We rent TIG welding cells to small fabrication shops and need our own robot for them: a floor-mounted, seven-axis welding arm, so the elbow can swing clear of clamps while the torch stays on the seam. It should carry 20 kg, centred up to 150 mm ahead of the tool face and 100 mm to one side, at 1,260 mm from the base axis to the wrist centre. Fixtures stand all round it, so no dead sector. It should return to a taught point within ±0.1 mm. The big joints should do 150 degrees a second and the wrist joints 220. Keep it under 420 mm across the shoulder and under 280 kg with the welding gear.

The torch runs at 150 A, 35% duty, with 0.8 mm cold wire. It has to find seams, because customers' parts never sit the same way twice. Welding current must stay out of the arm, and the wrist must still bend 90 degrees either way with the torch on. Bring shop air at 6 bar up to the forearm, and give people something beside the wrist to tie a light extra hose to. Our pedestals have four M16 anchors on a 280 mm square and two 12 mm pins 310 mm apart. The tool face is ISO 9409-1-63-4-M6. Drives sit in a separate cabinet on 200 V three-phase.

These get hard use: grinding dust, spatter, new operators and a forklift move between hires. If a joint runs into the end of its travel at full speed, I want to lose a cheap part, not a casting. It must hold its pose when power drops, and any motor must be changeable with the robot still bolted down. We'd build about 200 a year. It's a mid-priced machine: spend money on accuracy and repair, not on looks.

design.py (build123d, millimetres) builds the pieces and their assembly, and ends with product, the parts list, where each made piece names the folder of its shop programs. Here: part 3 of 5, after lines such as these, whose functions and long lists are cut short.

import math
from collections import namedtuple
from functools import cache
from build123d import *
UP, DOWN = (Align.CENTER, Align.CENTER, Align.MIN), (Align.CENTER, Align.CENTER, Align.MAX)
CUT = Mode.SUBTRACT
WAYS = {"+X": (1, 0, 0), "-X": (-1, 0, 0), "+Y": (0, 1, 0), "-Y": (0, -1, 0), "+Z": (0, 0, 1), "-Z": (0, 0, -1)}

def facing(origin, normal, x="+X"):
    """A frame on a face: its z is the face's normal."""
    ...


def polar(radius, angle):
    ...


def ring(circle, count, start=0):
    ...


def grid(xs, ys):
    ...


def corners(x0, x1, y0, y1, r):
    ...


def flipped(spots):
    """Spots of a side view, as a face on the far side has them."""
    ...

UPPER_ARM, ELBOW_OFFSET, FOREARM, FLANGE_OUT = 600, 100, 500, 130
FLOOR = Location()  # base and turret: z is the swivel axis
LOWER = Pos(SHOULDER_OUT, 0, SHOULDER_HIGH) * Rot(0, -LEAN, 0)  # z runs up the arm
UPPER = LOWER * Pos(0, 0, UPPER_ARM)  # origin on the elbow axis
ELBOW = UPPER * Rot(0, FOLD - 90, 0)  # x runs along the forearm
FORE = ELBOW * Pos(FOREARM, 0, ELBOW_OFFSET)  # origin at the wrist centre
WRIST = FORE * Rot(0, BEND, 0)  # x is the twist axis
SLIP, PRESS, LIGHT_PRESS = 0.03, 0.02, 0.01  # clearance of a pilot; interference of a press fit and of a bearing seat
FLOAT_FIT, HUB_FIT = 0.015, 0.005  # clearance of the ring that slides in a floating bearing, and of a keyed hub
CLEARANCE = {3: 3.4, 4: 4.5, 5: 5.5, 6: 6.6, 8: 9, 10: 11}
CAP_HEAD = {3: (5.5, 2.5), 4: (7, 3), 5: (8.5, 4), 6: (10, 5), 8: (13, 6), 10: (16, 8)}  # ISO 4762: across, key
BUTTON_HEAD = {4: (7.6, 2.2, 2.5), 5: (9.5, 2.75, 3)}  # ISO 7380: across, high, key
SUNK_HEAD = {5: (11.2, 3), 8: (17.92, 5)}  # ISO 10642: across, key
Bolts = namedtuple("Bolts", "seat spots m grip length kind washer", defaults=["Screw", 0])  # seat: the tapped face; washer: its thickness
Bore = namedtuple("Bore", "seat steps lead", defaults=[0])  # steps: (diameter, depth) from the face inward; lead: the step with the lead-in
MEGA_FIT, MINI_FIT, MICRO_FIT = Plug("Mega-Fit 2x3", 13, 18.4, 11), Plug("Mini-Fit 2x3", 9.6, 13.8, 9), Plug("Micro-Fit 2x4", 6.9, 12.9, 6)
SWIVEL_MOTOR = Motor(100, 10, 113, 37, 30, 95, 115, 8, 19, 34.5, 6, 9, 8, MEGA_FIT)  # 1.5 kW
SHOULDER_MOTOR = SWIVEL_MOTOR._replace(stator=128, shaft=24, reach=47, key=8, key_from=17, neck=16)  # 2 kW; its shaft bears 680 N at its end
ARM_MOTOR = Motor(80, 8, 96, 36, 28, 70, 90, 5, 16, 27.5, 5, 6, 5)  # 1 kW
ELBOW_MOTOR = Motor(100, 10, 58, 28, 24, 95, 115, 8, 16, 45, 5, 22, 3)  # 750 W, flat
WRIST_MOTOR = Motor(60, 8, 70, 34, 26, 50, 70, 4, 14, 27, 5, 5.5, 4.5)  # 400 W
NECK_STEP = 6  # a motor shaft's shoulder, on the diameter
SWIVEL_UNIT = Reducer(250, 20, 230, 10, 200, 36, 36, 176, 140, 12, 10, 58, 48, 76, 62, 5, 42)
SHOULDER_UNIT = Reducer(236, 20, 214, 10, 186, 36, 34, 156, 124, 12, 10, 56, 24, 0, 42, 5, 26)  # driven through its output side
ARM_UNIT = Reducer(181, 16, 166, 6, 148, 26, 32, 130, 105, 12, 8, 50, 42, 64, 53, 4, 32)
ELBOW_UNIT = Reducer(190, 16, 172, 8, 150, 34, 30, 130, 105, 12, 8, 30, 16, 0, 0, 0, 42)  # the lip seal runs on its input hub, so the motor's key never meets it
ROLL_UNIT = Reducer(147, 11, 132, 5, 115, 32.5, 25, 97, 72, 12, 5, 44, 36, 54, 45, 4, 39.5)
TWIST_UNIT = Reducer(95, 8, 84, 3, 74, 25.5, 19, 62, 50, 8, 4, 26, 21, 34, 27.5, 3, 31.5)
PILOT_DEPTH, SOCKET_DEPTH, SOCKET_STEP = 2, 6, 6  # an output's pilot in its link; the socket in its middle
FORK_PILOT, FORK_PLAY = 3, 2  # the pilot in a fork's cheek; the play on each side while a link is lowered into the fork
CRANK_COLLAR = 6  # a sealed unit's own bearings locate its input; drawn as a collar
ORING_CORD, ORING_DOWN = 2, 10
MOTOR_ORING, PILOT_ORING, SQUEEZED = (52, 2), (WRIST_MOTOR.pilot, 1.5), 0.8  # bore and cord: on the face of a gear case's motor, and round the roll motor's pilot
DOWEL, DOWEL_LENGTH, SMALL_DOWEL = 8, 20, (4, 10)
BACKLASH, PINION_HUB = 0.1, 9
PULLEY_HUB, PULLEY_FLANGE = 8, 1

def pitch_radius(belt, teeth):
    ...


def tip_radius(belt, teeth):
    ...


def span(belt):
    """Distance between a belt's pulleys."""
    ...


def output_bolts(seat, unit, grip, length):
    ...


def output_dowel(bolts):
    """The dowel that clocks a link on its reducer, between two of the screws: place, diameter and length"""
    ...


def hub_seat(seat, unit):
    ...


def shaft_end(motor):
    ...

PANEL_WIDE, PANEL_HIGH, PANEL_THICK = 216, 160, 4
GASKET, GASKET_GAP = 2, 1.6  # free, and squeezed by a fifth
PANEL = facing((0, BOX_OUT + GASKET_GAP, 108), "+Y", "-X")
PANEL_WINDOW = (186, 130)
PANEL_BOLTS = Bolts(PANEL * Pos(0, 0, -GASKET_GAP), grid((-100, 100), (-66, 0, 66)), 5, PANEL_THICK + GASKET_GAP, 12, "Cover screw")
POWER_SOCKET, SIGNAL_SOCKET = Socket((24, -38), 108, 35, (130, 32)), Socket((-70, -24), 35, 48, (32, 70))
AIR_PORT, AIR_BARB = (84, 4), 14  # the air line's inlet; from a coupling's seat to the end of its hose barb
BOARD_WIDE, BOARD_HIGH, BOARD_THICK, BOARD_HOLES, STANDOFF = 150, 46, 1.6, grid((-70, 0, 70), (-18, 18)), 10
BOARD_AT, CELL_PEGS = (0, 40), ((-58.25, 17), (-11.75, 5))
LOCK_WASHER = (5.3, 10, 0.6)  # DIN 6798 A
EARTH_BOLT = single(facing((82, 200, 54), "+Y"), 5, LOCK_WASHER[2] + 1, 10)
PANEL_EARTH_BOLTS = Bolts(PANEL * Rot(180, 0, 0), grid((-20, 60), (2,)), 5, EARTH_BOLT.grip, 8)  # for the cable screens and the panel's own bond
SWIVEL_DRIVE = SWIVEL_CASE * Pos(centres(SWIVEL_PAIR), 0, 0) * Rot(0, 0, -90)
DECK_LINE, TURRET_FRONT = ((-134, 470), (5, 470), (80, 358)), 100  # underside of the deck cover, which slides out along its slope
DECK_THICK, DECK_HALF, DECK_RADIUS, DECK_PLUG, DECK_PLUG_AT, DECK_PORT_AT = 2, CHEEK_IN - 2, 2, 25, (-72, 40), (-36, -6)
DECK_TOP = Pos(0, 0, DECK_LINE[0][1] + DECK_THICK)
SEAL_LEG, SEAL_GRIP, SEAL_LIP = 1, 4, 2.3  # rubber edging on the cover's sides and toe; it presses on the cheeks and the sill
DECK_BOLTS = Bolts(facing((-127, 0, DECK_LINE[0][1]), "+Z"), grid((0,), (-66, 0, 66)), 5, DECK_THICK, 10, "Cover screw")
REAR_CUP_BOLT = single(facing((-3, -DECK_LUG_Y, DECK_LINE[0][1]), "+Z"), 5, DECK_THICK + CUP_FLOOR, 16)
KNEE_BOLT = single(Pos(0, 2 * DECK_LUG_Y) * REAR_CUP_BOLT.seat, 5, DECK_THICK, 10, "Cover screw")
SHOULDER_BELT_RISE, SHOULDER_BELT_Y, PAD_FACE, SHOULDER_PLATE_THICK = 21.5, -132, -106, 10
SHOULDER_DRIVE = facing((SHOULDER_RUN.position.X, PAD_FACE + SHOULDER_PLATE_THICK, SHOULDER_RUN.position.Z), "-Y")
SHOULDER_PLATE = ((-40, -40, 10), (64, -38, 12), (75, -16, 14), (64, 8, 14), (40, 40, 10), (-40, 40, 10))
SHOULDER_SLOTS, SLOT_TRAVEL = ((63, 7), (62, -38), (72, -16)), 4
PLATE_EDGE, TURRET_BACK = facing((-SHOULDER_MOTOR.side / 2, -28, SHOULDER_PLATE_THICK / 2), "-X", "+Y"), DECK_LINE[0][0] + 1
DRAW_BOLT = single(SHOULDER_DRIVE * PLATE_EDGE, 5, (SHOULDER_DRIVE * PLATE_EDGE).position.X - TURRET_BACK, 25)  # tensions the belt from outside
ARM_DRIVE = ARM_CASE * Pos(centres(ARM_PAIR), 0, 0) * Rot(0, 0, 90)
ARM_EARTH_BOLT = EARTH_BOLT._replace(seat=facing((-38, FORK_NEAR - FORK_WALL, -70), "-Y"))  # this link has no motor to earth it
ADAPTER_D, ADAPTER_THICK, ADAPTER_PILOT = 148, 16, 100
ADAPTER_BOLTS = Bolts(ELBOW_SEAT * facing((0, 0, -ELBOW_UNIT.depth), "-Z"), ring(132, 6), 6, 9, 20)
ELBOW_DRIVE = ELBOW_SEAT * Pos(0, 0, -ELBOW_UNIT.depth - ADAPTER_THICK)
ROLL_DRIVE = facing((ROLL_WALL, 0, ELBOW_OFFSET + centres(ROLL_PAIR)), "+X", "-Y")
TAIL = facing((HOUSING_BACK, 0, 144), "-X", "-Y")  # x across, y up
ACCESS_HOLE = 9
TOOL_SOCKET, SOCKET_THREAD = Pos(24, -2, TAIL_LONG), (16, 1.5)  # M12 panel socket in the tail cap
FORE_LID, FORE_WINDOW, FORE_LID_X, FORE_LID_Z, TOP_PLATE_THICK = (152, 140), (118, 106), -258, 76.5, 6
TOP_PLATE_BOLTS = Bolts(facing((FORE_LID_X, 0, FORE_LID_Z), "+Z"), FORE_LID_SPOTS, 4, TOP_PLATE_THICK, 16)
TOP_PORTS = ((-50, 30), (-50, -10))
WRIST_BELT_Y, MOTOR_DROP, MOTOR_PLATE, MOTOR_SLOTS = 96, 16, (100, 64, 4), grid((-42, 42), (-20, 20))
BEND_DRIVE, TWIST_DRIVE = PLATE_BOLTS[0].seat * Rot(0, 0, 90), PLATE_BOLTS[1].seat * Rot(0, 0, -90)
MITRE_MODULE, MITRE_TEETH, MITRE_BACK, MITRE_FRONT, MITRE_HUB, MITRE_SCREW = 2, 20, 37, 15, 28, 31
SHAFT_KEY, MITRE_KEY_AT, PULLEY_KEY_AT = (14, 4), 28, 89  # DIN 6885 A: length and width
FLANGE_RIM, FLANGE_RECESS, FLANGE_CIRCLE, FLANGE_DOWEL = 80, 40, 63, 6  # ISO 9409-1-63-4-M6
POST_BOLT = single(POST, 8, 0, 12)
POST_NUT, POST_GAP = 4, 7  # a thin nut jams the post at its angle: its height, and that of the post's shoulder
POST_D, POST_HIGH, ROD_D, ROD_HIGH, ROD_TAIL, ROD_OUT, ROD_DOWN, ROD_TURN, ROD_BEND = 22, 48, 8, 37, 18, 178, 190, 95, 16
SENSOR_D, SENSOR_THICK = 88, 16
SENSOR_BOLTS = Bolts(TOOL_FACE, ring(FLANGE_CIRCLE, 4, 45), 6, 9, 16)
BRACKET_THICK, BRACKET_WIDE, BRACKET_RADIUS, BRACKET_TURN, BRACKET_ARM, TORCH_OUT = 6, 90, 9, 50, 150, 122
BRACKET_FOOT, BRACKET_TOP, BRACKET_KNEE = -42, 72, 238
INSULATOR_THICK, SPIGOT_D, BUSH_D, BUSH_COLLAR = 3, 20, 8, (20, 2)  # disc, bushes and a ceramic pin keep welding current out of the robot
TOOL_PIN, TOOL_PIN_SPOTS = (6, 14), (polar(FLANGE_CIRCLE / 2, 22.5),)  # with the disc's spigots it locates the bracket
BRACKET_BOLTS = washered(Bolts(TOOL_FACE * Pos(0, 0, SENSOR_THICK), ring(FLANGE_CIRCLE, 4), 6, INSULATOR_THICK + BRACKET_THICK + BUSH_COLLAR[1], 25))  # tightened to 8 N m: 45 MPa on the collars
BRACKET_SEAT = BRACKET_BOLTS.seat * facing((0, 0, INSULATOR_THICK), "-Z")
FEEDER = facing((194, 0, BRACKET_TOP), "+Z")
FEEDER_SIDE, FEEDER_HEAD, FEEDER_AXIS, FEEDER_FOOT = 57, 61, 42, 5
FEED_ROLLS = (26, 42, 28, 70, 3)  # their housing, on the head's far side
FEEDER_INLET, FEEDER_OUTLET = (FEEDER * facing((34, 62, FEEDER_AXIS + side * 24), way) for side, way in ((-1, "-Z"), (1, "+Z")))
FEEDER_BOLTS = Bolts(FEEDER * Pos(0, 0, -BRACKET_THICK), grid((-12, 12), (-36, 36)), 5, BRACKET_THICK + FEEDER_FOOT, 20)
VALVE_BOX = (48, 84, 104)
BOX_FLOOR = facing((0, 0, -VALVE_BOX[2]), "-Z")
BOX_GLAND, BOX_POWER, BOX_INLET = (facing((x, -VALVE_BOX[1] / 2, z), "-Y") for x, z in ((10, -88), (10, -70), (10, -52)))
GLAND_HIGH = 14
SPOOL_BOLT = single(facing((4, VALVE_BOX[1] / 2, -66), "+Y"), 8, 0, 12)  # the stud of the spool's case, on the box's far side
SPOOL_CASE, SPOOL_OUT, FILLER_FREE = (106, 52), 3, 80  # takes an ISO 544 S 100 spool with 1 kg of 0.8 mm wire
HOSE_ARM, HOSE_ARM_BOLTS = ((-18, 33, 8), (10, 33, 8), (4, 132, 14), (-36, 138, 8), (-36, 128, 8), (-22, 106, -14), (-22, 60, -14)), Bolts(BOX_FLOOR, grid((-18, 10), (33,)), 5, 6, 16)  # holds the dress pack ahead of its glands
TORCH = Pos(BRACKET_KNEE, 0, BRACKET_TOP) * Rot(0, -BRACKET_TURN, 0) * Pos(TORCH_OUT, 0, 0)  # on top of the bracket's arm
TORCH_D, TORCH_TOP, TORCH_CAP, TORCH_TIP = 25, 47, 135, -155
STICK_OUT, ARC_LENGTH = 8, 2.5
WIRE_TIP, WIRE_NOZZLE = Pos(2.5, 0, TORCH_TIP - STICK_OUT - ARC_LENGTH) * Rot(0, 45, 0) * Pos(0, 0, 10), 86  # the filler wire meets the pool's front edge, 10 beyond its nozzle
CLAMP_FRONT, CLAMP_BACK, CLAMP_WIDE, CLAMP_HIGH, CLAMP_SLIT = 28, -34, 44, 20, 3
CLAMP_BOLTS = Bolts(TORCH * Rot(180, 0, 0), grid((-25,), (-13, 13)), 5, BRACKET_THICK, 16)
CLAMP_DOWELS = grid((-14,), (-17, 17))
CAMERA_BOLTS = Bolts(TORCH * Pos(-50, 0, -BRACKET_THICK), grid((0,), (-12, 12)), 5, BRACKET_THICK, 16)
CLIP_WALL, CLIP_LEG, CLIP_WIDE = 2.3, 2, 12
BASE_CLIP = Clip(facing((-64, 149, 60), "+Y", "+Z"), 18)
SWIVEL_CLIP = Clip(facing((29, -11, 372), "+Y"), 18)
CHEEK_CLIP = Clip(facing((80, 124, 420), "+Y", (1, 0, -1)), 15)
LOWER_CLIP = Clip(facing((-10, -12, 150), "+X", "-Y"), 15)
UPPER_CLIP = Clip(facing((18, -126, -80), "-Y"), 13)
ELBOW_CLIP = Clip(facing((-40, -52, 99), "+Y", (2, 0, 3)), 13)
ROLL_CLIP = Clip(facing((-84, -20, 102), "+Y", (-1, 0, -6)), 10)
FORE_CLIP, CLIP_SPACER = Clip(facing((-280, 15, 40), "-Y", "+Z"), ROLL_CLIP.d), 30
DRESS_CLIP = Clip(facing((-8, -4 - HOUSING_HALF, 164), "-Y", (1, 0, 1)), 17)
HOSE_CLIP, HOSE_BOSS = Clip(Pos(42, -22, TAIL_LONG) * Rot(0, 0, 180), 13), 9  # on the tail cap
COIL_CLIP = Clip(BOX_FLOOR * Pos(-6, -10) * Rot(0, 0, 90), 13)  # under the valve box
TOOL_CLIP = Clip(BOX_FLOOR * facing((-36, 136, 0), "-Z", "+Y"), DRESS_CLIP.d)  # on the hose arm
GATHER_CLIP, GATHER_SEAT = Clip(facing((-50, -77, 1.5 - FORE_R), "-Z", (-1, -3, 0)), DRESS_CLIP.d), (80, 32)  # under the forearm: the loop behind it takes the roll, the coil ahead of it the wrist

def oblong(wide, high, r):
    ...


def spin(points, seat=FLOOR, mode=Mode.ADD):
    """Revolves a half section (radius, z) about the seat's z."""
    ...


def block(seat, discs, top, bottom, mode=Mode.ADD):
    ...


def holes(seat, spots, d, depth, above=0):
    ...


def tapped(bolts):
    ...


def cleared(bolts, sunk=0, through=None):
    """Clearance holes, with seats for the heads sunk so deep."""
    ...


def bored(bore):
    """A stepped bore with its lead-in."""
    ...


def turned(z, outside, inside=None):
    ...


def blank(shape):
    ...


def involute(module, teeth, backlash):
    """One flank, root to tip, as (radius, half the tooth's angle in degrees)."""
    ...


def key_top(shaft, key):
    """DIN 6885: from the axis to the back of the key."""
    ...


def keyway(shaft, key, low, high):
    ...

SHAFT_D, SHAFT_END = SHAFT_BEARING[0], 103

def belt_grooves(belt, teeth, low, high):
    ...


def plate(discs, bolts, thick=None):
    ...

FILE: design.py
def socket_bolts(socket):
    (x, y), (wide, high) = socket.at, socket.holes
    return Bolts(PANEL * Pos(0, 0, PANEL_THICK), grid((x - wide / 2, x + wide / 2), (y - high / 2, y + high / 2)), 4, 5, 10)


STANDOFF_SPOTS = tuple((x + BOARD_AT[0], y + BOARD_AT[1]) for x, y in BOARD_HOLES)


def make_base_panel():
    top = Pos(0, 0, PANEL_THICK)
    with BuildPart() as panel:
        add(plate(oblong(PANEL_WIDE, PANEL_HIGH, 6), PANEL_BOLTS, PANEL_THICK))
        for socket in (POWER_SOCKET, SIGNAL_SOCKET):
            block(Pos(*socket.at), oblong(socket.wide, socket.high, 2), PANEL_THICK, 0, CUT)
            holes(top, socket_bolts(socket).spots, 4, PANEL_THICK)
        holes(top, (AIR_PORT,), 6, PANEL_THICK)
        holes(top, STANDOFF_SPOTS, CLEARANCE[3], PANEL_THICK)
        holes(top, flipped(PANEL_EARTH_BOLTS.spots), PANEL_EARTH_BOLTS.m, PANEL_THICK)
    return panel.part


def make_panel_gasket():
    with BuildPart() as gasket:
        add(plate(oblong(PANEL_WIDE, PANEL_HIGH, 6), PANEL_BOLTS, GASKET))
        block(FLOOR, oblong(*PANEL_WINDOW, 8), GASKET, 0, CUT)
    return gasket.part


def slots(spots, m, thick):
    with BuildSketch(mode=Mode.PRIVATE) as sketch:
        with Locations(*spots):
            SlotCenterToCenter(SLOT_TRAVEL, CLEARANCE[m])
    extrude(sketch.sketch, thick, mode=CUT)


def make_shoulder_motor_plate():
    with BuildPart() as part:
        block(FLOOR, SHOULDER_PLATE, SHOULDER_PLATE_THICK, 0)
        bored(Bore(Rot(180, 0, 0), ((SHOULDER_MOTOR.pilot, 3.5), (34, SHOULDER_PLATE_THICK + 1))))
        holes(Pos(0, 0, SHOULDER_PLATE_THICK), ring(SHOULDER_MOTOR.circle, 4, 45), SHOULDER_MOTOR.m, SHOULDER_PLATE_THICK)
        slots(SHOULDER_SLOTS, 8, SHOULDER_PLATE_THICK)
        tapped(DRAW_BOLT._replace(seat=PLATE_EDGE))
    return part.part


def make_wrist_motor_plate():
    wide, high, thick = MOTOR_PLATE
    with BuildPart() as part:
        block(FLOOR, oblong(wide + 2, high, 4), thick, 0)
        holes(Pos(0, 0, thick), ((0, 0),), WRIST_MOTOR.pilot + 0.3, thick)
        holes(Pos(0, 0, thick), ring(WRIST_MOTOR.circle, 4, 45), WRIST_MOTOR.m, thick)
        slots(MOTOR_SLOTS, 4, thick)
    return part.part


def strip(line, thick, wide, radius, mode=Mode.ADD):
    """A bent strip that lies to the left of a line of the side view."""
    points = [Vector(p) for p in line]
    lefts = [(b - a).normalized().rotate(Axis.Z, 90) for a, b in zip(points, points[1:])]
    mitres = [(p + q) / (1 + p.dot(q)) for p, q in zip(lefts[:1] + lefts, lefts + lefts[-1:])]
    backs = [p + m * thick for p, m in zip(points, mitres)]
    with BuildSketch(Plane.XZ, mode=Mode.PRIVATE) as profile:
        Polygon(*points, *backs[::-1], align=None)
        for k in range(1, len(points) - 1):
            turns_left = lefts[k - 1].cross(lefts[k]).Z > 0
            for corner, inside in ((points[k], not turns_left), (backs[k], turns_left)):
                fillet(profile.vertices().sort_by_distance(corner)[0], radius if inside else radius + thick)
    extrude(profile.sketch, wide / 2, both=True, mode=mode)


def make_deck_cover():
    with BuildPart() as cover:
        strip(DECK_LINE, DECK_THICK, 2 * DECK_HALF, DECK_RADIUS)
        for bolts in (DECK_BOLTS, KNEE_BOLT, REAR_CUP_BOLT):
            cleared(bolts)
        for at, d in ((DECK_PLUG_AT, DECK_PLUG), (DECK_PORT_AT, ACCESS_HOLE)):
            holes(DECK_TOP, (at,), d, DECK_THICK)
    return cover.part


def deck_line(past, under):
    """The cover's line, run on past its toe and set so far under it."""
    back, knee, toe = map(Vector, DECK_LINE)
    along = (toe - knee).normalized()
    up, out = Vector(0, 1), along.rotate(Axis.Z, 90)
    return back - up * under, knee - (up + out) * (under / (1 + up.dot(out))), toe + along * past - out * under


def make_deck_seal():
    with BuildPart() as seal:
        for past, under, mode in ((SEAL_LIP, SEAL_LEG, Mode.ADD), (0, 0, CUT), (-SEAL_GRIP, SEAL_LEG + 0.5, CUT)):
            strip(deck_line(past, under), DECK_THICK + 2 * under, 2 * (DECK_HALF + past), DECK_RADIUS - under, mode)
    return seal.part


BRACKET_BACK = FLANGE_OUT + SENSOR_THICK + INSULATOR_THICK
BRACKET_LINE = (tuple(Vector(BRACKET_KNEE, BRACKET_TOP) + Vector(polar(BRACKET_ARM, BRACKET_TURN)))[:2], (BRACKET_KNEE, BRACKET_TOP), (BRACKET_BACK, BRACKET_TOP), (BRACKET_BACK, BRACKET_FOOT))


def make_tool_bracket():
    with BuildPart() as bracket:
        strip(BRACKET_LINE, BRACKET_THICK, BRACKET_WIDE, BRACKET_RADIUS)
        for bolts in (FEEDER_BOLTS, CLAMP_BOLTS, CAMERA_BOLTS):
            cleared(bolts)
        holes(TORCH, ((0, 0),), TORCH_D + 2, BRACKET_THICK)
        holes(TORCH, CLAMP_DOWELS, SMALL_DOWEL[0], BRACKET_THICK)
        for spots, d in ((BRACKET_BOLTS.spots, BUSH_D + 0.4), (((0, 0),), SPIGOT_D), (flipped(TOOL_PIN_SPOTS), TOOL_PIN[0])):
            holes(BRACKET_SEAT, spots, d, BRACKET_THICK)
    return bracket.part


def make_encoder_board():
    with BuildPart() as board:
        Box(BOARD_WIDE, BOARD_HIGH, BOARD_THICK, align=UP)
        holes(Pos(0, 0, BOARD_THICK), BOARD_HOLES, 3.2, BOARD_THICK)
        holes(Pos(0, 0, BOARD_THICK), CELL_PEGS, 2.65, BOARD_THICK)
    return board.part


# ================================================================ bought parts
def rod(d, low, high, mode=Mode.ADD, seat=FLOOR):
    with Locations(seat * Pos(0, 0, low)):
        Cylinder(d / 2, high - low, align=UP, mode=mode)


def prism(across, sides, low, high, mode=Mode.ADD):
    points = [(*polar(across / 2 / math.cos(math.pi / sides), 360 * (k + 0.5) / sides), low) for k in range(sides)]
    extrude(Face(Wire.make_polygon(points)), high - low, dir=WAYS["+Z"], mode=mode)


@cache
def make_screw(m, length):
    across, key = CAP_HEAD[m]
    with BuildPart() as screw:
        spin([(0, -length), (m / 2, -length), (m / 2, 0), (across / 2, 0), (across / 2, 0.9 * m), (across / 2 - 0.1 * m, m), (0, m)])
        prism(key, 6, 0.45 * m, m, CUT)
    return screw.part


@cache
def make_cover_screw(m, length):
    across, high, key = BUTTON_HEAD[m]
    with BuildPart() as screw:
        rod(across, 0, high)
        fillet(screw.edges().sort_by(Axis.Z)[-1], 0.8 * high)
        rod(m, -length, 0)
        prism(key, 6, 0.3 * high, high, CUT)
    return screw.part


@cache
def make_set_screw(m, length):
    with BuildPart() as screw:
        rod(m, -length, 0)
        prism(m / 2, 6, -length / 2, 0, CUT)
    return screw.part


@cache
def make_end_screw(end):
    across, key = SUNK_HEAD[end.m]
    with BuildPart() as screw:
        spin([(0, -end.length), (end.m / 2, -end.length), (end.m / 2, (end.m - across) / 2), (across / 2, 0), (0, 0)])
        prism(key, 6, -0.4 * end.m, 0, CUT)
    return screw.part


@cache
def make_end_washer(end):
    hole, sink, r = CLEARANCE[end.m] / 2, SUNK_HEAD[end.m][0] / 2, end.across / 2
    with BuildPart() as washer:
        spin([(hole, 0), (r, 0), (r, end.thick - 1), (r - 1, end.thick), (sink, end.thick), (hole, end.thick + hole - sink)])
    return washer.part


def make_rod_nut():
    with BuildPart() as nut:
        prism(13, 6, 0, POST_NUT)
        rod(POST_BOLT.m, 0, POST_NUT, CUT)
    return nut.part


def motor_sockets(motor):
    """Mouths of the power and the encoder socket; both face +y."""
    x = motor.side / 2 + 7
    return (x, 0, -motor.stator - motor.brake / 2), (x - 4, 0, -motor.stator - motor.brake - motor.encoder / 2)


@cache
def make_motor_stator(motor):
    with BuildPart() as stator:
        Box(motor.side, motor.side, motor.flange, align=DOWN)
        rod(motor.circle + 2 * motor.m + 1, -motor.flange, 0, Mode.INTERSECT)
        prism(motor.side - 3, 8, -motor.stator, -motor.flange)
        rod(motor.pilot - SLIP, 0, 3)
        rod(0.55 * motor.side, 8 - motor.stator, -motor.flange - 6, CUT)
        rod(motor.shaft + 0.1, -motor.stator, 3, CUT)
        rod(motor.shaft + NECK_STEP + 0.1, -motor.flange - 7, 3, CUT)
        holes(FLOOR, ring(motor.circle, 4, 45), CLEARANCE[motor.m], motor.flange)
    return stator.part


@cache
def make_motor_rotor(motor):
    with BuildPart() as rotor:
        blank(turned(-motor.stator - motor.brake - 8, [(motor.shaft - SLIP, -motor.flange - 8), (motor.shaft + NECK_STEP, motor.neck), (motor.shaft - HUB_FIT, motor.reach)]))
        rod(0.55 * motor.side - 1.5, 8.3 - motor.stator, -motor.flange - 6.3)
        with BuildSketch(Plane(facing((0, 0, (motor.key_from + motor.reach - 1) / 2), "+X", "+Z"))):
            SlotOverall(motor.reach - 1 - motor.key_from, motor.key - SLIP)
        extrude(amount=key_top(motor.shaft, motor.key))
        rod(shaft_end(motor).m, motor.reach - shaft_end(motor).depth, motor.reach, CUT)
    return rotor.part


def socket_block(mouth, plug):
    _, across, along, deep = plug
    with Locations(facing(mouth, "+Y")):
        with Locations((-4, 0)):
            Box(across + 12, along + 4, 16, align=DOWN)
        Box(across + 0.4, along + 0.4, deep + 0.2, align=DOWN, mode=CUT)


@cache
def make_motor_brake(motor):
    with BuildPart() as brake:
        prism(motor.side - 4, 8, -motor.stator - motor.brake, -motor.stator)
        rod(motor.shaft + 1, -motor.stator - motor.brake, -motor.stator, CUT)
        socket_block(motor_sockets(motor)[0], motor.plug)
    return brake.part


@cache
def make_motor_encoder(motor):
    top = -motor.stator - motor.brake
    with BuildPart() as encoder:
        rod(motor.side - 8, top - motor.encoder, top)
        fillet(encoder.edges().sort_by(Axis.Z)[0], 5)
        rod(motor.shaft + 1, top - 9, top, CUT)
        socket_block(motor_sockets(motor)[1], MICRO_FIT)
    return encoder.part


@cache
def make_reducer_case(unit):
    with BuildPart() as case:
        blank(turned(-unit.depth, [(unit.body - SLIP, 0), (unit.flange, unit.thick), (unit.body - SLIP, unit.high - FORK_PILOT - 2)]))
        holes(Pos(0, 0, unit.thick), ring(unit.circle, 12), CLEARANCE[unit.m], unit.thick)
        rod(unit.out + 0.2, 2, unit.high, CUT)
        rod(unit.shaft + 0.2, -unit.hub_depth - 0.3 if unit is SHOULDER_UNIT else -unit.depth, 2, CUT)
        if not unit.hub:
            rod(unit.shaft + 2 * CRANK_COLLAR + 0.2, 1.8 - CRANK_COLLAR, 2, CUT)
        if unit in SEALED_UNITS:
            inner, half = unit.body / 2 - 0.8 * ORING_CORD, 0.7 * ORING_CORD
            spin([(inner, -ORING_DOWN - half), (unit.body, -ORING_DOWN - half), (unit.body, half - ORING_DOWN), (inner, half - ORING_DOWN)], mode=CUT)
        if unit is ELBOW_UNIT:
            rod(ADAPTER_PILOT, -unit.depth, 3.5 - unit.depth, CUT)
            holes(facing((0, 0, -unit.depth), "-Z"), ADAPTER_BOLTS.spots, ADAPTER_BOLTS.m, 13)
    return case.part


@cache
def make_reducer_output(unit):
    with BuildPart() as output:
        blank(turned(2.2, [(unit.out - SLIP, unit.high)], [(unit.shaft + 0.2, unit.high - SOCKET_DEPTH), (unit.shaft + SOCKET_STEP, unit.high)]))
        bolts = output_bolts(FLOOR, unit, 0, 0)
        holes(bolts.seat, bolts.spots, bolts.m, 2 * bolts.m)
        place, d, length = output_dowel(bolts)
        holes(place, ((0, 0),), d, length / 2)
    return output.part


@cache
def make_reducer_input(unit):
    top = unit.high - SOCKET_DEPTH - 1
    with BuildPart() as shaft:
        blank(turned(-unit.hub_depth, [(unit.hub - SLIP, -unit.depth - 0.3)] * bool(unit.hub) + [(unit.shaft, top)], [(unit.bore, top)]))
        if not unit.hub:
            spin([(unit.shaft / 2, 2 - CRANK_COLLAR), (unit.shaft / 2 + CRANK_COLLAR, 2 - CRANK_COLLAR), (unit.shaft / 2 + CRANK_COLLAR, 2), (unit.shaft / 2, 2)])
        if unit.hub_circle:
            holes(hub_seat(FLOOR, unit), ring(unit.hub_circle, 6), unit.hub_m, 6)
        else:
            keyway(unit.bore, ELBOW_MOTOR.key, -unit.hub_depth, top)
    return shaft.part


SEALED_UNITS = (SWIVEL_UNIT, ARM_UNIT, ROLL_UNIT, TWIST_UNIT)


def unit_oring(unit):
    return unit.body - 2 * SQUEEZED * ORING_CORD, ORING_CORD


@cache
def make_oring(bore, cord):
    with BuildPart() as oring:
        Torus((bore + cord) / 2, cord / 2)
    return oring.part


def make_lip_seal(shaft, outside, width):
    r, big = shaft / 2, outside / 2
    with BuildPart() as seal:
        spin([(r + 1, 0), (big, 0), (big, width), (big - 1.5, width), (big - 1.5, 1.5), (r + 2.5, 1.5), (r + 2.5, width - 1), (r, width - 1), (r, width - 2.5)])
    return seal.part


@cache
def make_inner_ring(size):
    bore, outside, width = size
    with BuildPart() as inner:
        rod(bore + 0.3 * (outside - bore), 0, width)
        rod(outside - 0.2 * (outside - bore) - 0.1, 0.3 * width, 0.7 * width)  # balls and cage
        rod(bore, 0, width, CUT)
    return inner.part


@cache
def make_outer_ring(size):
    bore, outside, width = size
    with BuildPart() as outer:
        rod(outside, 0, width)
        rod(outside - 0.3 * (outside - bore), 0, width, CUT)
        rod(outside - 0.2 * (outside - bore), 0.3 * width - 0.05, 0.7 * width + 0.05, CUT)
    return outer.part

def pulley_hub(belt, teeth):
    return min(round(1.35 * pitch_radius(belt, teeth)), 48)


def pulley_middle(width):
    """From the hub's end to the middle of the belt."""
    return PULLEY_HUB + PULLEY_FLANGE + width / 2 + 1


@cache
def make_pulley(belt, teeth, bore, key, rim=3):
    """Only one pulley of a pair has rims, so the belt slides off the other."""
    across, low = 2 * tip_radius(belt, teeth), PULLEY_HUB + PULLEY_FLANGE
    high = low + belt.width + 2
    with BuildPart() as pulley:
        rod(across, PULLEY_HUB, high + PULLEY_FLANGE)
        belt_grooves(belt, teeth, PULLEY_HUB, high + PULLEY_FLANGE)
        if rim:
            rod(across + 2 * rim, PULLEY_HUB, low)
            rod(across + 2 * rim, high, high + PULLEY_FLANGE)
        rod(pulley_hub(belt, teeth), 0, PULLEY_HUB)
        rod(bore, 0, high + PULLEY_FLANGE, CUT)
        rod(4, 0, pulley_hub(belt, teeth), CUT, facing((0, 0, PULLEY_HUB / 2), "+X", "+Y"))
        keyway(bore, key, 0, high + PULLEY_FLANGE)
    return pulley.part


def belt_layout(belt):
    small, large = pitch_radius(belt, belt.driver), pitch_radius(belt, belt.driven)
    slant = math.asin((small - large) / span(belt))
    return small, large, slant, span(belt) * math.cos(slant)


def belt_point(belt, along, out):
    """The point so far along the pitch line, clockwise from the top of the driver, and so far outside it."""
    small, large, slant, run = belt_layout(belt)
    wrap = large * (math.pi - 2 * slant)
    if along < run:
        return (small + out) * math.sin(slant) + along * math.cos(slant), (small + out) * math.cos(slant) - along * math.sin(slant)
    if along < run + wrap:
        x, y = polar(large + out, 90 - math.degrees(slant + (along - run) / large))
        return span(belt) + x, y
    along -= run + wrap
    if along < run:
        return span(belt) + (large + out) * math.sin(slant) - along * math.cos(slant), -(large + out) * math.cos(slant) - along * math.sin(slant)
    return polar(small + out, math.degrees(slant - (along - run) / small) - 90)


def belt_phases(belt):
    """Where a groove of the driver and of the driven pulley lies, from the line between them."""
    small, large, slant, run = belt_layout(belt)
    pitch = belt.tooth.pitch
    return 90 - math.degrees(slant + pitch / 2 / small), 90 - math.degrees(slant + (pitch / 2 - run) % pitch / large)


def make_belt(belt):
    pitch, land, back, *_ = belt.tooth
    tooth = ((-0.38, -0.006), (-0.305, 0.05), (-0.24, 0.29), (0, 0.41), (0.24, 0.29), (0.305, 0.05), (0.38, -0.006))  # in pitches
    with BuildPart() as loop:
        block(FLOOR, ((0, 0, pitch_radius(belt, belt.driver) + back), (span(belt), 0, pitch_radius(belt, belt.driven) + back)), belt.width / 2, -belt.width / 2)
        inside = Wire.make_polygon([belt_point(belt, (k + 0.5 + u) * pitch, -land - deep * pitch) for k in range(belt.teeth) for u, deep in tooth])
        extrude(Face(inside), belt.width, both=True, mode=CUT)
    return loop.part


@cache
def make_mitre_gear():
    """The pitch cone's apex is the origin. The zerol teeth are drawn straight"""
    cone, lean = MITRE_MODULE * MITRE_TEETH / math.sqrt(2), math.sqrt(0.5)
    flank = involute(MITRE_MODULE, 2 * cone / MITRE_MODULE, 2.5 * BACKLASH)
    flank = [(flank[0][0] - 0.8, flank[0][1])] + flank
    tooth = [polar(r, -a) for r, a in flank] + [polar(r, a) for r, a in reversed(flank)]
    heel = [Vector(u * lean, v, (2 * cone - u) * lean) for u, v in tooth]
    root, back, toe = flank[1][0] * lean, (2 * cone - flank[1][0]) * lean, 0.7
    with BuildPart() as gear:
        spin([(0, toe * back), (toe * root, toe * back), (root, back), (MITRE_HUB / 2, back + root - MITRE_HUB / 2), (MITRE_HUB / 2, MITRE_BACK), (0, MITRE_BACK)])
        with PolarLocations(0, MITRE_TEETH):
            add(Solid.make_loft([Wire.make_polygon([p * f for p in heel]) for f in (toe + 0.01, 0.99)], ruled=True))
        rod(SHAFT_D, 0, MITRE_BACK, CUT)
        keyway(SHAFT_D, SHAFT_KEY[1], 0, MITRE_BACK)
        rod(4, 0, MITRE_HUB, CUT, facing((0, 0, MITRE_SCREW), "+X", "+Y"))
    return gear.part


@cache
def make_key(long, wide):
    with BuildPart() as key:
        with BuildSketch():
            SlotOverall(long, wide)
        extrude(amount=-wide)
    return key.part


@cache
def make_dowel(d, length):
    with BuildPart() as dowel:
        blank(turned(0, [(d + PRESS, length)]))
    return dowel.part


@cache
def make_pull_dowel(d, length, m, depth):
    with BuildPart() as dowel:
        add(make_dowel(d, length))
        rod(m, length - depth, length, CUT)
    return dowel.part


@cache
def make_grease_nipple():
    with BuildPart() as nipple:
        spin([(0, -5.5), (3, -5.5), (3, 3), (2.2, 5), (3.25, 7.5), (2.2, 10), (0, 10)])
        prism(7, 6, 0, 3)
    return nipple.part


@cache
def make_screw_plug():
    with BuildPart() as plug:
        spin([(0, -5.5), (3, -5.5), (3, 0), (6, 0), (6, 4), (0, 4)])
        prism(4, 6, 0.5, 4, CUT)
    return plug.part


@cache
def make_air_coupling():
    with BuildPart() as coupling:
        spin([(0, -AIR_BARB), (1.3, -AIR_BARB), (1.6, -5.5), (3, -5.5), (3, 0), (5, 0), (5, 16), (7, 16), (7, 24), (5, 26), (0, 26)])
        prism(12, 6, 0, 7)
        rod(5, 18, 26, CUT)
        rod(2, -AIR_BARB, 18, CUT)
    return coupling.part


@cache
def make_insulating_bush():
    across, thick = BUSH_COLLAR
    with BuildPart() as bush:
        rod(BUSH_D - 0.1, 1 - BRACKET_BOLTS.grip, 0)
        rod(across, -thick, 0)
        rod(BRACKET_BOLTS.m + 0.2, -BRACKET_BOLTS.grip, 0, CUT)
    return bush.part


@cache
def make_blind_grommet(hole, wall):
    r = hole / 2
    with BuildPart() as grommet:
        spin([(0, 0), (r - 2, 0), (r - 2, -wall - 2), (r - 0.5, -wall - 2), (r + 0.4, -wall), (r + 0.4, 0), (r + 2.5, 0), (r + 2, 2), (0, 2)])
    return grommet.part


def clip_centre(d):
    return -d / 2 - 5.5, 0, d / 2 + CLIP_WALL


@cache
def make_clip(d):
    with BuildPart() as clip:
        across = facing(clip_centre(d), "+Y")
        rod(d + 2 * CLIP_WALL - 0.2, -CLIP_WIDE / 2, CLIP_WIDE / 2, seat=across)
        block(FLOOR, corners(clip_centre(d)[0], 6, -5.5, 5.5, 3), CLIP_LEG, 0)
        rod(d, -CLIP_WIDE, CLIP_WIDE, CUT, across)
        rod(CLEARANCE[5], 0, CLIP_LEG, CUT)
        rod(9, CLIP_LEG, 2 * d + 10, CUT)
    return clip.part


@cache
def make_standoff():
    with BuildPart() as standoff:
        prism(5.5, 6, 0, STANDOFF)
        rod(3, 0, STANDOFF, CUT)
    return standoff.part


@cache
def make_washer(bore, outside, thick):
    with BuildPart() as washer:
        rod(outside, 0, thick)
        rod(bore, 0, thick, CUT)
    return washer.part


def make_clip_spacer():
    with BuildPart() as spacer:
        blank(turned(0, [(10, CLIP_SPACER)], [(5.3, CLIP_SPACER)]))
    return spacer.part


def make_tool_socket():
    with BuildPart() as socket:
        rod(SOCKET_THREAD[0], -10, 0)
        prism(20, 6, 0, 4)
        rod(12, 4, 13)
    return socket.part


PLUG_TAIL = facing((0, 30, 26), "+Y")


def make_tool_plug():
    with BuildPart() as plug:
        blank(turned(5, [(17, 17), (15, 35)]))
        spin([(0, -30), (7, -30), (7, -12), (5.5, 0), (0, 0)], PLUG_TAIL)
        rod(12, 5, 13, CUT)
    return plug.part


def make_panel_socket(socket):
    wide, high = max(socket.holes[0], socket.wide) + 11, max(socket.holes[1], socket.high) + 11
    with BuildPart() as housing:
        block(FLOOR, oblong(wide, high, 4), 5, 0)
        block(FLOOR, oblong(socket.wide + 6, socket.high + 6, 5), 29, 5)
        block(FLOOR, oblong(socket.wide - 1, socket.high - 1, 2), 0, -12)
        block(FLOOR, oblong(socket.wide, socket.high, 3), 29, 15, CUT)
        holes(Pos(-socket.at[0], -socket.at[1], 5), socket_bolts(socket).spots, CLEARANCE[4], 5)
    return housing.part


def make_force_sensor():
    with BuildPart() as sensor:
        blank(turned(-5, [(FLANGE_RECESS - SLIP, 0), (SENSOR_D, SENSOR_THICK)]))
        cleared(SENSOR_BOLTS._replace(seat=FLOOR), SENSOR_THICK)
        holes(Pos(0, 0, SENSOR_THICK), BRACKET_BOLTS.spots, BRACKET_BOLTS.m, 13)
        holes(Pos(0, 0, SENSOR_THICK), ((0, 0),), SPIGOT_D, 4)
        holes(Pos(0, 0, SENSOR_THICK), TOOL_PIN_SPOTS, TOOL_PIN[0], 6)
        holes(Rot(180, 0, 0), ring(FLANGE_CIRCLE, 1), FLANGE_DOWEL + 0.05, 4.5)
    return sensor.part


def make_wire_feeder():
    along = facing((0, 0, FEEDER_AXIS), "+X", "+Y")
    with BuildPart() as feeder:
        block(FLOOR, oblong(40, 84, 3), FEEDER_FOOT, 0)
        block(FLOOR, oblong(36, 50, 3), FEEDER_AXIS, FEEDER_FOOT)
        for side_length, corner, low, high in ((46, 8, -36, -20), (FEEDER_SIDE, 5, -20, -11), (FEEDER_SIDE - 2, 9, -11, 17), (FEEDER_SIDE, 5, 17, 26), (FEEDER_HEAD, 3, 26, 42)):
            block(along, oblong(side_length, side_length, corner), high, low)
        block(FLOOR, corners(*FEED_ROLLS), *((FEEDER.inverse() * mouth).position.Z for mouth in (FEEDER_OUTLET, FEEDER_INLET)))
        for low in (-6, 2, 10):  # ribs round the motor
            block(along, oblong(FEEDER_SIDE, FEEDER_SIDE, 9), low + 2, low)
        for x, y in grid((-24, 24), (-24, 24)):  # heads of the tie screws
            rod(6, 42, 45, seat=along * Pos(x, y))
        holes(Pos(0, 0, FEEDER_FOOT), FEEDER_BOLTS.spots, CLEARANCE[5], FEEDER_FOOT)
    return feeder.part


def make_valve_box():
    long, wide, high = VALVE_BOX
    with BuildPart() as box:
        block(Pos(-2, 0), oblong(long, wide, 6), 0, -high)
        fillet(box.edges().group_by(Axis.Z)[0], 4)
        chamfer(box.edges().group_by(Axis.Z)[-1], 1.5)
        holes(FLOOR, FEEDER_BOLTS.spots, 5, 11)
        holes(COIL_CLIP.seat, ((0, 0),), 5, 11)
        holes(BOX_FLOOR, HOSE_ARM_BOLTS.spots, 5, 11)
        holes(SPOOL_BOLT.seat, SPOOL_BOLT.spots, SPOOL_BOLT.m, SPOOL_BOLT.length + 2)
        for seat in (BOX_GLAND, BOX_POWER, BOX_INLET):
            spin([(0, 0), (8, 0), (8, GLAND_HIGH - 3), (6, GLAND_HIGH), (0, GLAND_HIGH)], seat)
    return box.part


def make_spool_case():
    (d, wide), end = SPOOL_CASE, SPOOL_OUT + SPOOL_CASE[1]
    with BuildPart() as case:
        blank(turned(-SPOOL_BOLT.length, [(SPOOL_BOLT.m, 0), (28, SPOOL_OUT), (d, end - wide / 4), (d + 2, end), (28, end + 8)]))
        holes((FEEDER_BOLTS.seat * SPOOL_BOLT.seat).inverse() * FEEDER_INLET, ((0, 0),), 3, 0, FILLER_FREE + 2)
    return case.part


def make_seam_camera():
    with BuildPart() as camera:
        block(FLOOR, oblong(20, 38, 3), 0, -70)
        block(Pos(-2, 0), oblong(40, 44, 4), -70, -118)
        rod(22, -124, -118, seat=Pos(-2, 0))
        holes(FLOOR, CAMERA_BOLTS.spots, 5, 12)
    return camera.part


def make_torch_body():
    with BuildPart() as torch:
        blank(turned(TORCH_TIP + 48, [(TORCH_D - SLIP, TORCH_TOP), (15, TORCH_TOP + 10), (10, TORCH_CAP)]))
        rod(12, TORCH_TIP + 30, TORCH_TIP + 48)
        spin([(0, TORCH_TIP - STICK_OUT), (1.2, TORCH_TIP - 3), (1.2, TORCH_TIP + 30), (0, TORCH_TIP + 30)])
    return torch.part


def make_wire_guide():
    """Collar, two rods, cross clamps with their knobs, and nozzle, drawn as one solid"""
    upright = Pos(68, 14, 1) * Rot(0, 6, 0)
    with BuildPart() as guide:
        block(FLOOR, ((0, 0, 18), (28, 0, 8)), CLAMP_HIGH + 11, CLAMP_HIGH)
        rod(TORCH_D, CLAMP_HIGH, TORCH_TOP, CUT)
        rod(ROD_D, 0, 98, seat=Pos(31, 0, 27) * Rot(0, 125, 0))
        rod(ROD_D, -110, 124, seat=upright)
        for x0, x1, z in ((-10, 10, -110), (-11, 11, 0), (-36, 13, 112)):
            block(upright, corners(x0, x1, -22, 9, 5), z + 9, z - 9)
            for x in {x0 + 11, x1 - 11} if x1 - x0 > 30 else (0,):
                spin([(0, 0), (3, 0), (3, 3), (7, 3), (7, 10), (0, 10)], upright * facing((x, -22, z), "-Y"))
        spin([(0, 0), (1.5, 0), (3, 12), (3, WIRE_NOZZLE), (0, WIRE_NOZZLE)], WIRE_TIP)
        rod(1.4, 0, WIRE_NOZZLE, CUT, WIRE_TIP)
    return guide.part


def make_torch_nozzle():
    with BuildPart() as nozzle:
        spin([(6, 0), (9, 0), (12, 14), (12, 48), (6, 48)])
    return nozzle.part


# ================================================================ wiring
def spot(place, point=(0, 0, 0)):
    return [round(v, 3) for v in (place * Pos(*point)).position]


def way(place, vector=(0, 0, 1)):
    return [round(v, 6) for v in (place * Pos(*vector)).position - place.position]


def led(place, *points):
    return [spot(place, point) for point in points]


def held(copy, place, clip):
    return {"by": copy, "at": spot(place * clip.seat, clip_centre(clip.d)), "along": way(place * clip.seat, (0, 1, 0))}


def closed(copy, place, clip):
    """A clip that goes on after its harness."""
    return held(copy, place, clip) | {"after": copy}


def outlet(copy, by, place, **more):
    return {"on": copy, "by": by, "at": spot(place), "out": way(place), "row": way(place, (1, 0, 0)), **more}


def contacts(copy, socket, columns, rows, pitch, pins):
    """Crimp contacts at the back of a panel socket, numbered down each column."""
    back = PANEL * facing((*socket.at, PANEL_THICK - 12), "-Z")
    earths = {"PE1": (socket.wide / 2 - 4, 0, 0), "PE2": (4 - socket.wide / 2, 0, 0)}  # the leading earth contacts, which bond the housing
    spots = {str(n): earths.get(n) or (pitch * ((n - 1) // rows - (columns - 1) / 2), pitch * ((n - 1) % rows - (rows - 1) / 2), 0) for n in pins}
    middle = [sum(v) / len(spots) for v in zip(*spots.values())]
    return outlet(copy, "ferrule", back * Pos(*middle), pins={n: spot(back, p) for n, p in spots.items()})


def power_contacts(pins):
    return contacts("Power socket-1", POWER_SOCKET, 12, 4, 7.5, pins)


def signal_contacts(pins):
    return contacts("Signal socket-1", SIGNAL_SOCKET, 4, 6, 6, pins)


# Each axis: its motor, the phases' size and current, and its plug and first pin on the encoder board.
Servo = namedtuple("Servo", "axis piece copy place motor gauge amps port pin")
SERVOS = (
    Servo("swivel", "Swivel", 1, SWIVEL_DRIVE, SWIVEL_MOTOR, 16, 9, "J4", 1),
    Servo("shoulder", "Shoulder", 1, SHOULDER_DRIVE, SHOULDER_MOTOR, 14, 12, "J2", 1),
    Servo("arm", "Arm", 1, LOWER * ARM_DRIVE, ARM_MOTOR, 18, 5.7, "J2", 8),
    Servo("elbow", "Elbow", 1, ELBOW * ELBOW_DRIVE, ELBOW_MOTOR, 20, 4, "J2", 15),
    Servo("roll", "Wrist", 1, ELBOW * ROLL_DRIVE, WRIST_MOTOR, 22, 2.4, "J3", 1),
    Servo("bend", "Wrist", 2, FORE * BEND_DRIVE, WRIST_MOTOR, 22, 2.4, "J3", 8),
    Servo("twist", "Wrist", 3, FORE * TWIST_DRIVE, WRIST_MOTOR, 22, 2.4, "J3", 15),
)
COLOURS = ("red", "black", "orange", "brown", "blue", "violet", "white", "grey")
TOOL_NETS = ("TOOL_24V", "TOOL_0V", "TOOL_TX_P", "TOOL_TX_N", "TOOL_RX_P", "TOOL_RX_N", "FEED_A", "FEED_B")
LINER = "PTFE hose 4x2 white"
VALVES = WRIST * FEEDER_BOLTS.seat
SPOOL = VALVES * SPOOL_BOLT.seat
AIR_OUTLET, AIR_INLET = FORE * TOP_PLATE_BOLTS.seat * Pos(*TOP_PORTS[0], TOP_PLATE_THICK), PANEL * Pos(*AIR_PORT, PANEL_THICK)
PANEL_EARTHS = [PANEL_EARTH_BOLTS.seat * Pos(x, y) for x, y in PANEL_EARTH_BOLTS.spots]


def encoder_nets(servo):
    return "+5V", "GND", "VBAT", "GND", f"{servo.axis.upper()}_P", f"{servo.axis.upper()}_N", "SCREEN"


LINK_NETS = ("+24V", "GND", *(net for servo in SERVOS for net in encoder_nets(servo)[4:6]))


def power_plug(servo):
    mouth = facing(motor_sockets(servo.motor)[0], "+Y", "+Z")
    return {f"{servo.axis} motor": outlet(f"{servo.piece} motor brake-{servo.copy}", servo.motor.plug.name, servo.place * mouth, keyed="lead length and axis sleeve")}


def encoder_plug(servo):
    mouth = facing(motor_sockets(servo.motor)[1], "+Y", "+Z")
    return {f"{servo.axis} encoder": outlet(f"{servo.piece} motor encoder-{servo.copy}", MICRO_FIT.name, servo.place * mouth, keyed="lead length and axis sleeve")}


def earth_ring(k, seat, out):
    return outlet(f"Earth lock washer-{k}", "ring M5", seat * facing((0, 0, LOCK_WASHER[2]), out, "+Z"))


def board_plug(ref):
    return {ref: {"board": "Encoder board-1", "ref": ref}}


def barb(copy, seat):
    return outlet(copy, "fitting", seat * facing((0, 0, -AIR_BARB), "-Z"))


# A circuit: its single wires (net, size and colour, amps), the four cores of its screened cable, and the pins that it has at its two ends.
Circuit = namedtuple("Circuit", "wires cores pins")


def motor_circuit(servo):
    leads = [(net, servo.gauge, colour, servo.amps) for net, colour in (("U", "red"), ("V", "white"), ("W", "black"))]
    brake = 16 if servo.motor.plug is MEGA_FIT else 24  # the thinnest that the plug's contacts take
    leads += [("PE", servo.gauge, "green-yellow", 0), ("BRAKE_P", brake, "yellow", 0.8), ("BRAKE_N", brake, "blue", 0.8)]
    wires = [(net if net == "PE" else f"{servo.axis.upper()}_{net}", f"AWG{gauge} flex PTFE 600 V {colour}", amps) for net, gauge, colour, amps in leads]
    first = 6 * SERVOS.index(servo) + 1
    return Circuit(wires, (), {"power": range(first, first + 6), f"{servo.axis} motor": range(1, 7)})


def encoder_circuit(servo):
    nets = encoder_nets(servo)
    wires = [(net, f"AWG24 flex PTFE {colour}", 0.1) for net, colour in zip(nets[:2], COLOURS)]
    return Circuit(wires, nets[2:6], {servo.port: range(servo.pin, servo.pin + 7), f"{servo.axis} encoder": range(1, 8)})


TOOL_WIRES = [(TOOL_NETS[k], f"AWG{gauge} flex PTFE {COLOURS[k]}", amps) for k, gauge, amps in ((0, 22, 1.5), (1, 22, 1.5), (6, 26, 0.1), (7, 26, 0.1))]
TOOL_PINS = (1, 2, 7, 8, 3, 4, 5, 6)
CIRCUITS = {
    **{f"{servo.axis} motor": motor_circuit(servo) for servo in SERVOS},
    **{f"{servo.axis} encoder": encoder_circuit(servo) for servo in SERVOS},
    "bond": Circuit([("PE", "AWG18 flex PTFE 600 V green-yellow", 0)], (), {"power": [43], "bond": [1]}),
    "tool": Circuit(TOOL_WIRES, TOOL_NETS[2:6], {"signal": [*(16 + k for k in TOOL_PINS), "PE1"], "tail": [*TOOL_PINS, "shell"]}),
}

# The harness parts at plug pairs behind the turret's cable cover and under the tail cap; no two of them are alike. A place's z points toward the base
Parting = namedtuple("Parting", "body place by circuits")
PARTINGS = {
    "arm power": Parting("turret", facing((-40, 146, 378), "-X", "+Y"), "Mini-Fit 2x7", ("arm motor", "elbow motor", "bond")),
    "wrist power": Parting("turret", facing((-40, 146, 400), "-X", "+Y"), "Mini-Fit 2x9", ("roll motor", "bend motor", "twist motor")),
    "arm signals": Parting("turret", facing((-40, 146, 422), "-X", "+Y"), "Micro-Fit 2x12", ("arm encoder", "elbow encoder", "tool")),
    "wrist signals": Parting("turret", facing((-40, 146, 442), "-X", "+Y"), "Micro-Fit 2x11", ("roll encoder", "bend encoder", "twist encoder")),
    "turret union": Parting("turret", facing((-40, 146, 460), "-X", "+Y"), "fitting", ()),
    "forearm power": Parting("elbow housing", ELBOW * facing((-112, 0, 176), "-Y", "+Z"), "Micro-Fit 2x6", ("bend motor", "twist motor")),
    "forearm signals": Parting("elbow housing", ELBOW * facing((-128, 0, 176), "-Y", "+Z"), "Micro-Fit 2x7", ("bend encoder", "twist encoder")),
    "tool lead": Parting("elbow housing", ELBOW * facing((-112, 0, 148), "-Y", "+Z"), "Micro-Fit 2x5", ("tool",)),
    "tail union": Parting("elbow housing", ELBOW * facing((-130, 0, 148), "-Y", "+Z"), "fitting", ()),
}
AIR_LINE = ("air inlet", "turret union", "tail union", "air outlet")
for name, parting in PARTINGS.items():
    first = 1
    for circuit in map(CIRCUITS.get, parting.circuits):
        circuit.pins[name] = range(first, first := first + len(circuit.wires) + len(circuit.cores) + bool(circuit.cores))


def halves(other, names, outward=False):
    """One harness's halves of these plug pairs."""
    ends = {}
    for name in names:
        body, place, by, _ = PARTINGS[name]
        ends[name] = {"body": body, "by": by, "at": spot(place), "out": way(place, (0, 0, -1 if outward else 1)), "row": way(place, (1, 0, 0)), "mates": f"{other}.{name}"}
    return ends


def harness(name, ends, holds, runs, after="Twist belt-1"):
    """It carries every circuit, and the air line, between any two of its ends that they reach."""
    wires, cables = [], []
    for circuit in CIRCUITS.values():
        if len(reached := [end for end in ends if end in circuit.pins]) == 2:
            (start, end), count = reached, len(circuit.wires)
            pins = list(zip(circuit.pins[start], circuit.pins[end]))
            wires += [[net, f"{start}.{a}", f"{end}.{b}", size, amps] for (net, size, amps), (a, b) in zip(circuit.wires, pins)]
            cores = [[net, str(a), str(b), colour, 0.05] for net, colour, (a, b) in zip((*circuit.cores, "SCREEN"), (*COLOURS[2:6], "bare"), pins[count:])]
            cables += [{"kind": "4x0.08 screened robot cable", "d": 2.7, "from": start, "to": end, "cores": cores}] * bool(cores)
    if len(reached := [end for end in AIR_LINE if end in ends]) == 2:
        cables.append({"kind": "PU hose 4x2.5 blue", "d": 4, "from": reached[0], "to": reached[1]})
    return {"name": name, "after": after, "ends": ends, "holds": holds, "runs": runs, "wires": wires, "cables": cables}


def cable(kind, start, end, nets):
    return {"kind": kind, "from": start, "to": end, "cores": [[net, str(k), str(k), COLOURS[k - 1], 1.5 if k < 3 else 0.1] for k, net in enumerate(nets, 1)]}


AT_TURRET, AT_TAIL = tuple(PARTINGS)[:5], ("forearm power", "forearm signals", "tail union")
TAIL_SOCKET = ELBOW * TAIL * TOOL_SOCKET

# The controller stands in a cabinet of its own and reaches the arm by the two sockets on the base panel.
#   Motors: 200 V three-phase from seven servo drives, currents as in SERVOS, peaks three times that; power socket 1-42, six pins an axis.
#   Brakes: 24 V, 0.8 A each, from the drives' brake outputs, on the last two pins of each axis. They close without power.
#   Encoders: 24 V, 0.2 A, signal socket 1-2, fused on the encoder board, whose converter gives 5 V, 0.7 A in all, to an AWG24 pair each; serial pairs on 3-16; the board's 3.6 V cell keeps the turn count.
#   Tool: 24 V, 1.5 A and data, signal socket 17-24, to the tail socket and on to the valve box, which drives feeder, gas valve, camera and force sensor.
#   Earth: the power socket's leading contacts to base and panel, pin 43 to the upper arm; turret, lower arm, elbow housing and forearm by their motors' earth wires.
#   Screens: each encoder's drain wire to the board, and from there to the panel; the tool cable's from the signal socket's earth contact to the M12 shells.
#   Torch: 150 A at 35% duty, 89 A without end, by a 25 mm2 cable from the welding set to the valve box and by the torch cable to the electrode; it returns through the work.
#   Argon: 8 l/min through a 4 mm hose to the gas valve, and on to the torch.
#   Air: 6 bar through a 4 mm hose, from the coupling on the base panel to the one on the forearm.
#   Stop buttons and gate switch act in the cabinet: two contactors cut the drives and the brake supply.
HARNESSES = [
    # Through the three roll joints the wires lie loose and greased, with no cover, so that each twists by itself.
    harness(
        "Base",
        {
            "power": power_contacts(range(7, 44)), "signal": signal_contacts([*range(17, 25), "PE1"]), **board_plug("J2"), **board_plug("J3"), "air inlet": barb("Air coupling-2", AIR_INLET),
            **power_plug(SERVOS[1]), **encoder_plug(SERVOS[1]), **halves("Arm", AT_TURRET),
        },
        {"base": closed("Base clip-1", FLOOR, BASE_CLIP), "turret": closed("Base clip-2", FLOOR, SWIVEL_CLIP), "fan": {"at": [-70, 114, 412], "along": [-1, 0, 0]}},
        [
            ["power", 150, [-22, 200, 66], [-14, 178, 52], "base"],
            {"via": ["signal", 205, [58, 190, 76], [10, 163, 52], "base"], "cover": "ties"},
            {"via": ["J2", 205, [-42, 185, 128], [-16, 168, 90], [-28, 161, 54], "base"], "cover": "ties"},
            {"via": ["J3", 205, [-14, 185, 128], [0, 168, 90], [-24, 161, 54], "base"], "cover": "ties"},
            ["air inlet", 200, [-76, 195, 108], [-36, 172, 84], [-36, 161, 54], "base"],
            ["base", 620, [-90, 142, 40], [-90, 80, 30], [-84, 25, 28], [-54, -10, 28], [-14, -8, 46], [0, -2, 100], [0, 0, 215], [0, 0, 315], "turret"],
            ["turret", 135, [16, 2, 430], [2, 28, 454], "shoulder motor"],
            ["turret", 160, [14, 14, 425], [-6, 50, 448], "shoulder encoder"],
            {"via": ["turret", 215, [16, 35, 408], [14, 90, 398], [-15, 113, 402], "fan"], "cover": "ties"},
            *[["fan", long, [-104, 130, (412 + PARTINGS[name].place.position.Z) / 2], name] for name, long in zip(AT_TURRET, (115, 110, 115, 115, 130))],
        ],
    ),
    harness(
        "Arm",
        {
            **halves("Base", AT_TURRET, True), **{name: end for servo in SERVOS[2:5] for name, end in (power_plug(servo) | encoder_plug(servo)).items()},
            "bond": earth_ring(2, UPPER * ARM_EARTH_BOLT.seat, "-Y"), **halves("Forearm", AT_TAIL), **halves("Tail lead", ["tool lead"]),
        },
        {
            "cheek": closed("Shoulder clip-1", FLOOR, CHEEK_CLIP), "lower": closed("Shoulder clip-2", LOWER, LOWER_CLIP),
            "upper": closed("Elbow clip-1", UPPER, UPPER_CLIP), "housing": closed("Elbow clip-2", ELBOW, ELBOW_CLIP),
            "fan": {"at": spot(ELBOW, (-98, -42, 122)), "along": way(ELBOW, (-1, 0, 1))},
        },
        [
            *[[name, long, "cheek"] for name, long in zip(AT_TURRET, (120, 115, 115, 115, 130))],
            ["cheek", 350, [112, 146, 470], [144, 122, 495], *led(LOWER, (0, 75, 0), (0, 20, 45)), "lower"],
            ["lower", 130, *led(LOWER, (2, 25, 205), (25, 46, 221)), "arm motor"],
            ["lower", 120, *led(LOWER, (-4, 16, 190), (18, 41, 196)), "arm encoder"],
            ["lower", 480, *led(LOWER, (-18, 0, 245), (0, 0, 335), (0, 0, 425)), *led(UPPER, (0, -20, -140), (3, -85, -134), (6, -125, -116)), "upper"],
            ["upper", 90, *led(UPPER, (-4, -130, -116), (-32, -114, -114)), "bond"],
            ["upper", 290, *led(UPPER, (10, -138, -35), (14, -112, -4), (8, -68, 22), (-12, -48, 62)), "housing"],
            ["housing", 130, *led(ELBOW, (-66, -32, 98), (-66, -8, 72)), "elbow motor"],
            ["housing", 160, *led(ELBOW, (-68, -32, 102), (-70, -6, 86), (-60, -16, 46)), "elbow encoder"],
            ["housing", 70, *led(ELBOW, (-58, -38, 108)), "roll motor"],
            ["housing", 72, *led(ELBOW, (-68, -34, 112)), "roll encoder"],
            ["housing", 64, "fan"],
            *[["fan", long, name] for name, long in zip((*AT_TAIL, "tool lead"), (75, 85, 64, 49))],
        ],
    ),
    harness(
        "Forearm",
        {**halves("Arm", AT_TAIL, True), **{name: end for servo in SERVOS[5:] for name, end in (power_plug(servo) | encoder_plug(servo)).items()}, "air outlet": barb("Air coupling-1", AIR_OUTLET)},
        {"tail": closed("Roll clip-2", ELBOW, ROLL_CLIP), "fore": closed("Roll clip-1", FORE, FORE_CLIP)},
        [
            *[[name, long, *led(ELBOW, (-126, 42, 138), (-122, 12, 116)), "tail"] for name, long in zip(AT_TAIL, (155, 150, 145))],
            ["tail", 335, *led(ELBOW, (-20, 0, 102), (45, 0, 100), (150, 0, 100)), *led(FORE, (-312, 5, 22)), "fore"],
            ["fore", 65, "bend motor"],
            ["fore", 80, *led(FORE, (-248, 26, 26)), "bend encoder"],
            ["fore", 65, *led(FORE, (-250, -2, 28)), "twist motor"],
            ["fore", 105, *led(FORE, (-240, -17, 27)), "twist encoder"],
            ["fore", 195, *led(FORE, (-250, -8, 44), (-275, -32, 48), (-312, -12, 40), (-310, 20, 42)), "air outlet"],
        ],
    ),
    harness(  # the socket comes with its leads, and their plug goes on once it is screwed into the cap
        "Tail lead",
        {"tool lead": halves("Arm", ["tool lead"], True)["tool lead"] | {"fitted_in_place": True}, "tail": outlet("Tool socket-1", "lead", TAIL_SOCKET * facing((0, 0, -10), "-Z"), pins={str(k): spot(TAIL_SOCKET, (*p, -10)) for k, p in enumerate(ring(7, 8), 1)} | {"shell": spot(TAIL_SOCKET, (7, 0, -10))})},
        {},
        [["tool lead", 160, *led(ELBOW, (-130, 46, 150), (-156, 30, 135), (-146, -5, 125), (-144, -24, 138)), "tail"]],
    ),
    harness("Swivel power", {"power": power_contacts(range(1, 7)), **power_plug(SERVOS[0])}, {}, [{"via": ["power", 200, [-45, 195, 45], [30, 180, 40], "swivel motor"], "cover": "sleeve"}]),
    harness("Swivel encoder", board_plug("J4") | encoder_plug(SERVOS[0]), {}, [["J4", 220, [66, 165, 90], "swivel encoder"]]),
    {
        "name": "Encoder link", "after": "Twist belt-1",
        "ends": {"signal": signal_contacts(range(1, 17)), **board_plug("J1"), "screens": earth_ring(3, PANEL_EARTHS[0], "+X")},
        "runs": [{"via": ["signal", 110, [60, 190, 112], "J1"], "cover": "twisted"}, ["J1", 100, [30, 205, 126], [-8, 228, 112], "screens"]],
        "wires": [[net, f"signal.{k}", f"J1.{k}", f"AWG26 {COLOURS[(k - 1) % 8]}", 0.2 if k < 3 else 0.05] for k, net in enumerate(LINK_NETS, 1)] + [["SCREEN", f"J1.{len(LINK_NETS) + 1}", "screens.1", "AWG22 green", 0]],
    },
    {
        "name": "Earth", "after": "Twist belt-1",
        "ends": {"power": power_contacts(["PE1"]), "stud": earth_ring(1, EARTH_BOLT.seat, "-X")},
        "runs": [["power", 185, [20, 178, 46], "stud"]],
        "wires": [["PE", "power.PE1", "stud.1", "2.5 mm2 green-yellow"]],
    },
    {
        "name": "Panel bond", "after": "Twist belt-1",
        "ends": {"power": power_contacts(["PE2"]), "panel": earth_ring(4, PANEL_EARTHS[1], "-X")},
        "runs": [["power", 120, [-62, 212, 88], [-24, 226, 108], "panel"]],
        "wires": [["PE", "power.PE2", "panel.1", "2.5 mm2 green-yellow"]],
    },
    {
        "name": "Dress pack",
        "ends": {
            "tail": outlet("Tool socket-1", "M12 8", TAIL_SOCKET * PLUG_TAIL, drawn="Tool plug-1"),
            "box": outlet("Valve box-1", "lead", VALVES * BOX_GLAND * Pos(0, 0, GLAND_HIGH)),
            "weld": outlet("Valve box-1", "lead", VALVES * BOX_POWER * Pos(0, 0, GLAND_HIGH)),
            "gas": outlet("Valve box-1", "fitting", VALVES * BOX_INLET * Pos(0, 0, GLAND_HIGH)),
            "set": {"by": "open", "at": [350, -620, 220], "out": [-1, -1, 0]},  # at the welding set; the slack for the swivel trails beside the base
        },
        "holds": {
            "side": held("Dress clip-1", ELBOW, DRESS_CLIP), "rear": held("Elbow clip-4", ELBOW * TAIL, HOSE_CLIP),
            "crest": {"at": spot(ELBOW, (-150, -42, 228)), "along": way(ELBOW, (1, -0.25, 0))},
            "gather": held("Dress clip-3", FORE, GATHER_CLIP),
            "fork": held("Dress clip-2", VALVES, TOOL_CLIP),
        },
        "runs": [
            ["tail", 88, "crest"],
            ["set", 2430, [50, -850, 200], [-300, -800, 190], [-400, -520, 190], [-270, -230, 210], [-185, -120, 290], [-150, -112, 440], [-82, -100, 567], [-56, -84, 681], [-100, -66, 765], [-179, -45, 780], [-281, -40, 795], [-336, -48, 880], "rear"],
            ["rear", 120, "crest"],
            {"via": ["crest", 175, *led(ELBOW, (-75, -72, 210)), "side", 1030, [-138, -110, 1133], [-76, -160, 1100], [-43, -195, 1030], [4, -215, 963], [74, -225, 928], [154, -220, 922], [234, -195, 947], [302, -155, 992], [345, -115, 1060], *led(FORE, (0, -80, -150), (-10, -66, -100)), "gather"], "cover": "white spiral"},
            {"via": ["gather", 940, *led(WRIST, (45, -55, -165), (110, -50, -255), (200, -55, -280), (250, -70, -230), (220, -90, -150), (150, -120, -105), (110, -128, -65), (122, -124, -32)), "fork"], "cover": "sleeve"},
            ["fork", 93, "box"],
            ["fork", 96, "weld"],
            ["fork", 107, "gas"],
        ],
        "wires": [["WELD", "set.1", "weld.1", "25 mm2 flex silicone white", 89]],
        "cables": [cable("8x0.25 screened robot cable", "tail", "box", TOOL_NETS), {"kind": "PU hose 4x2.5 white", "d": 4, "from": "set", "to": "gas"}],
    },
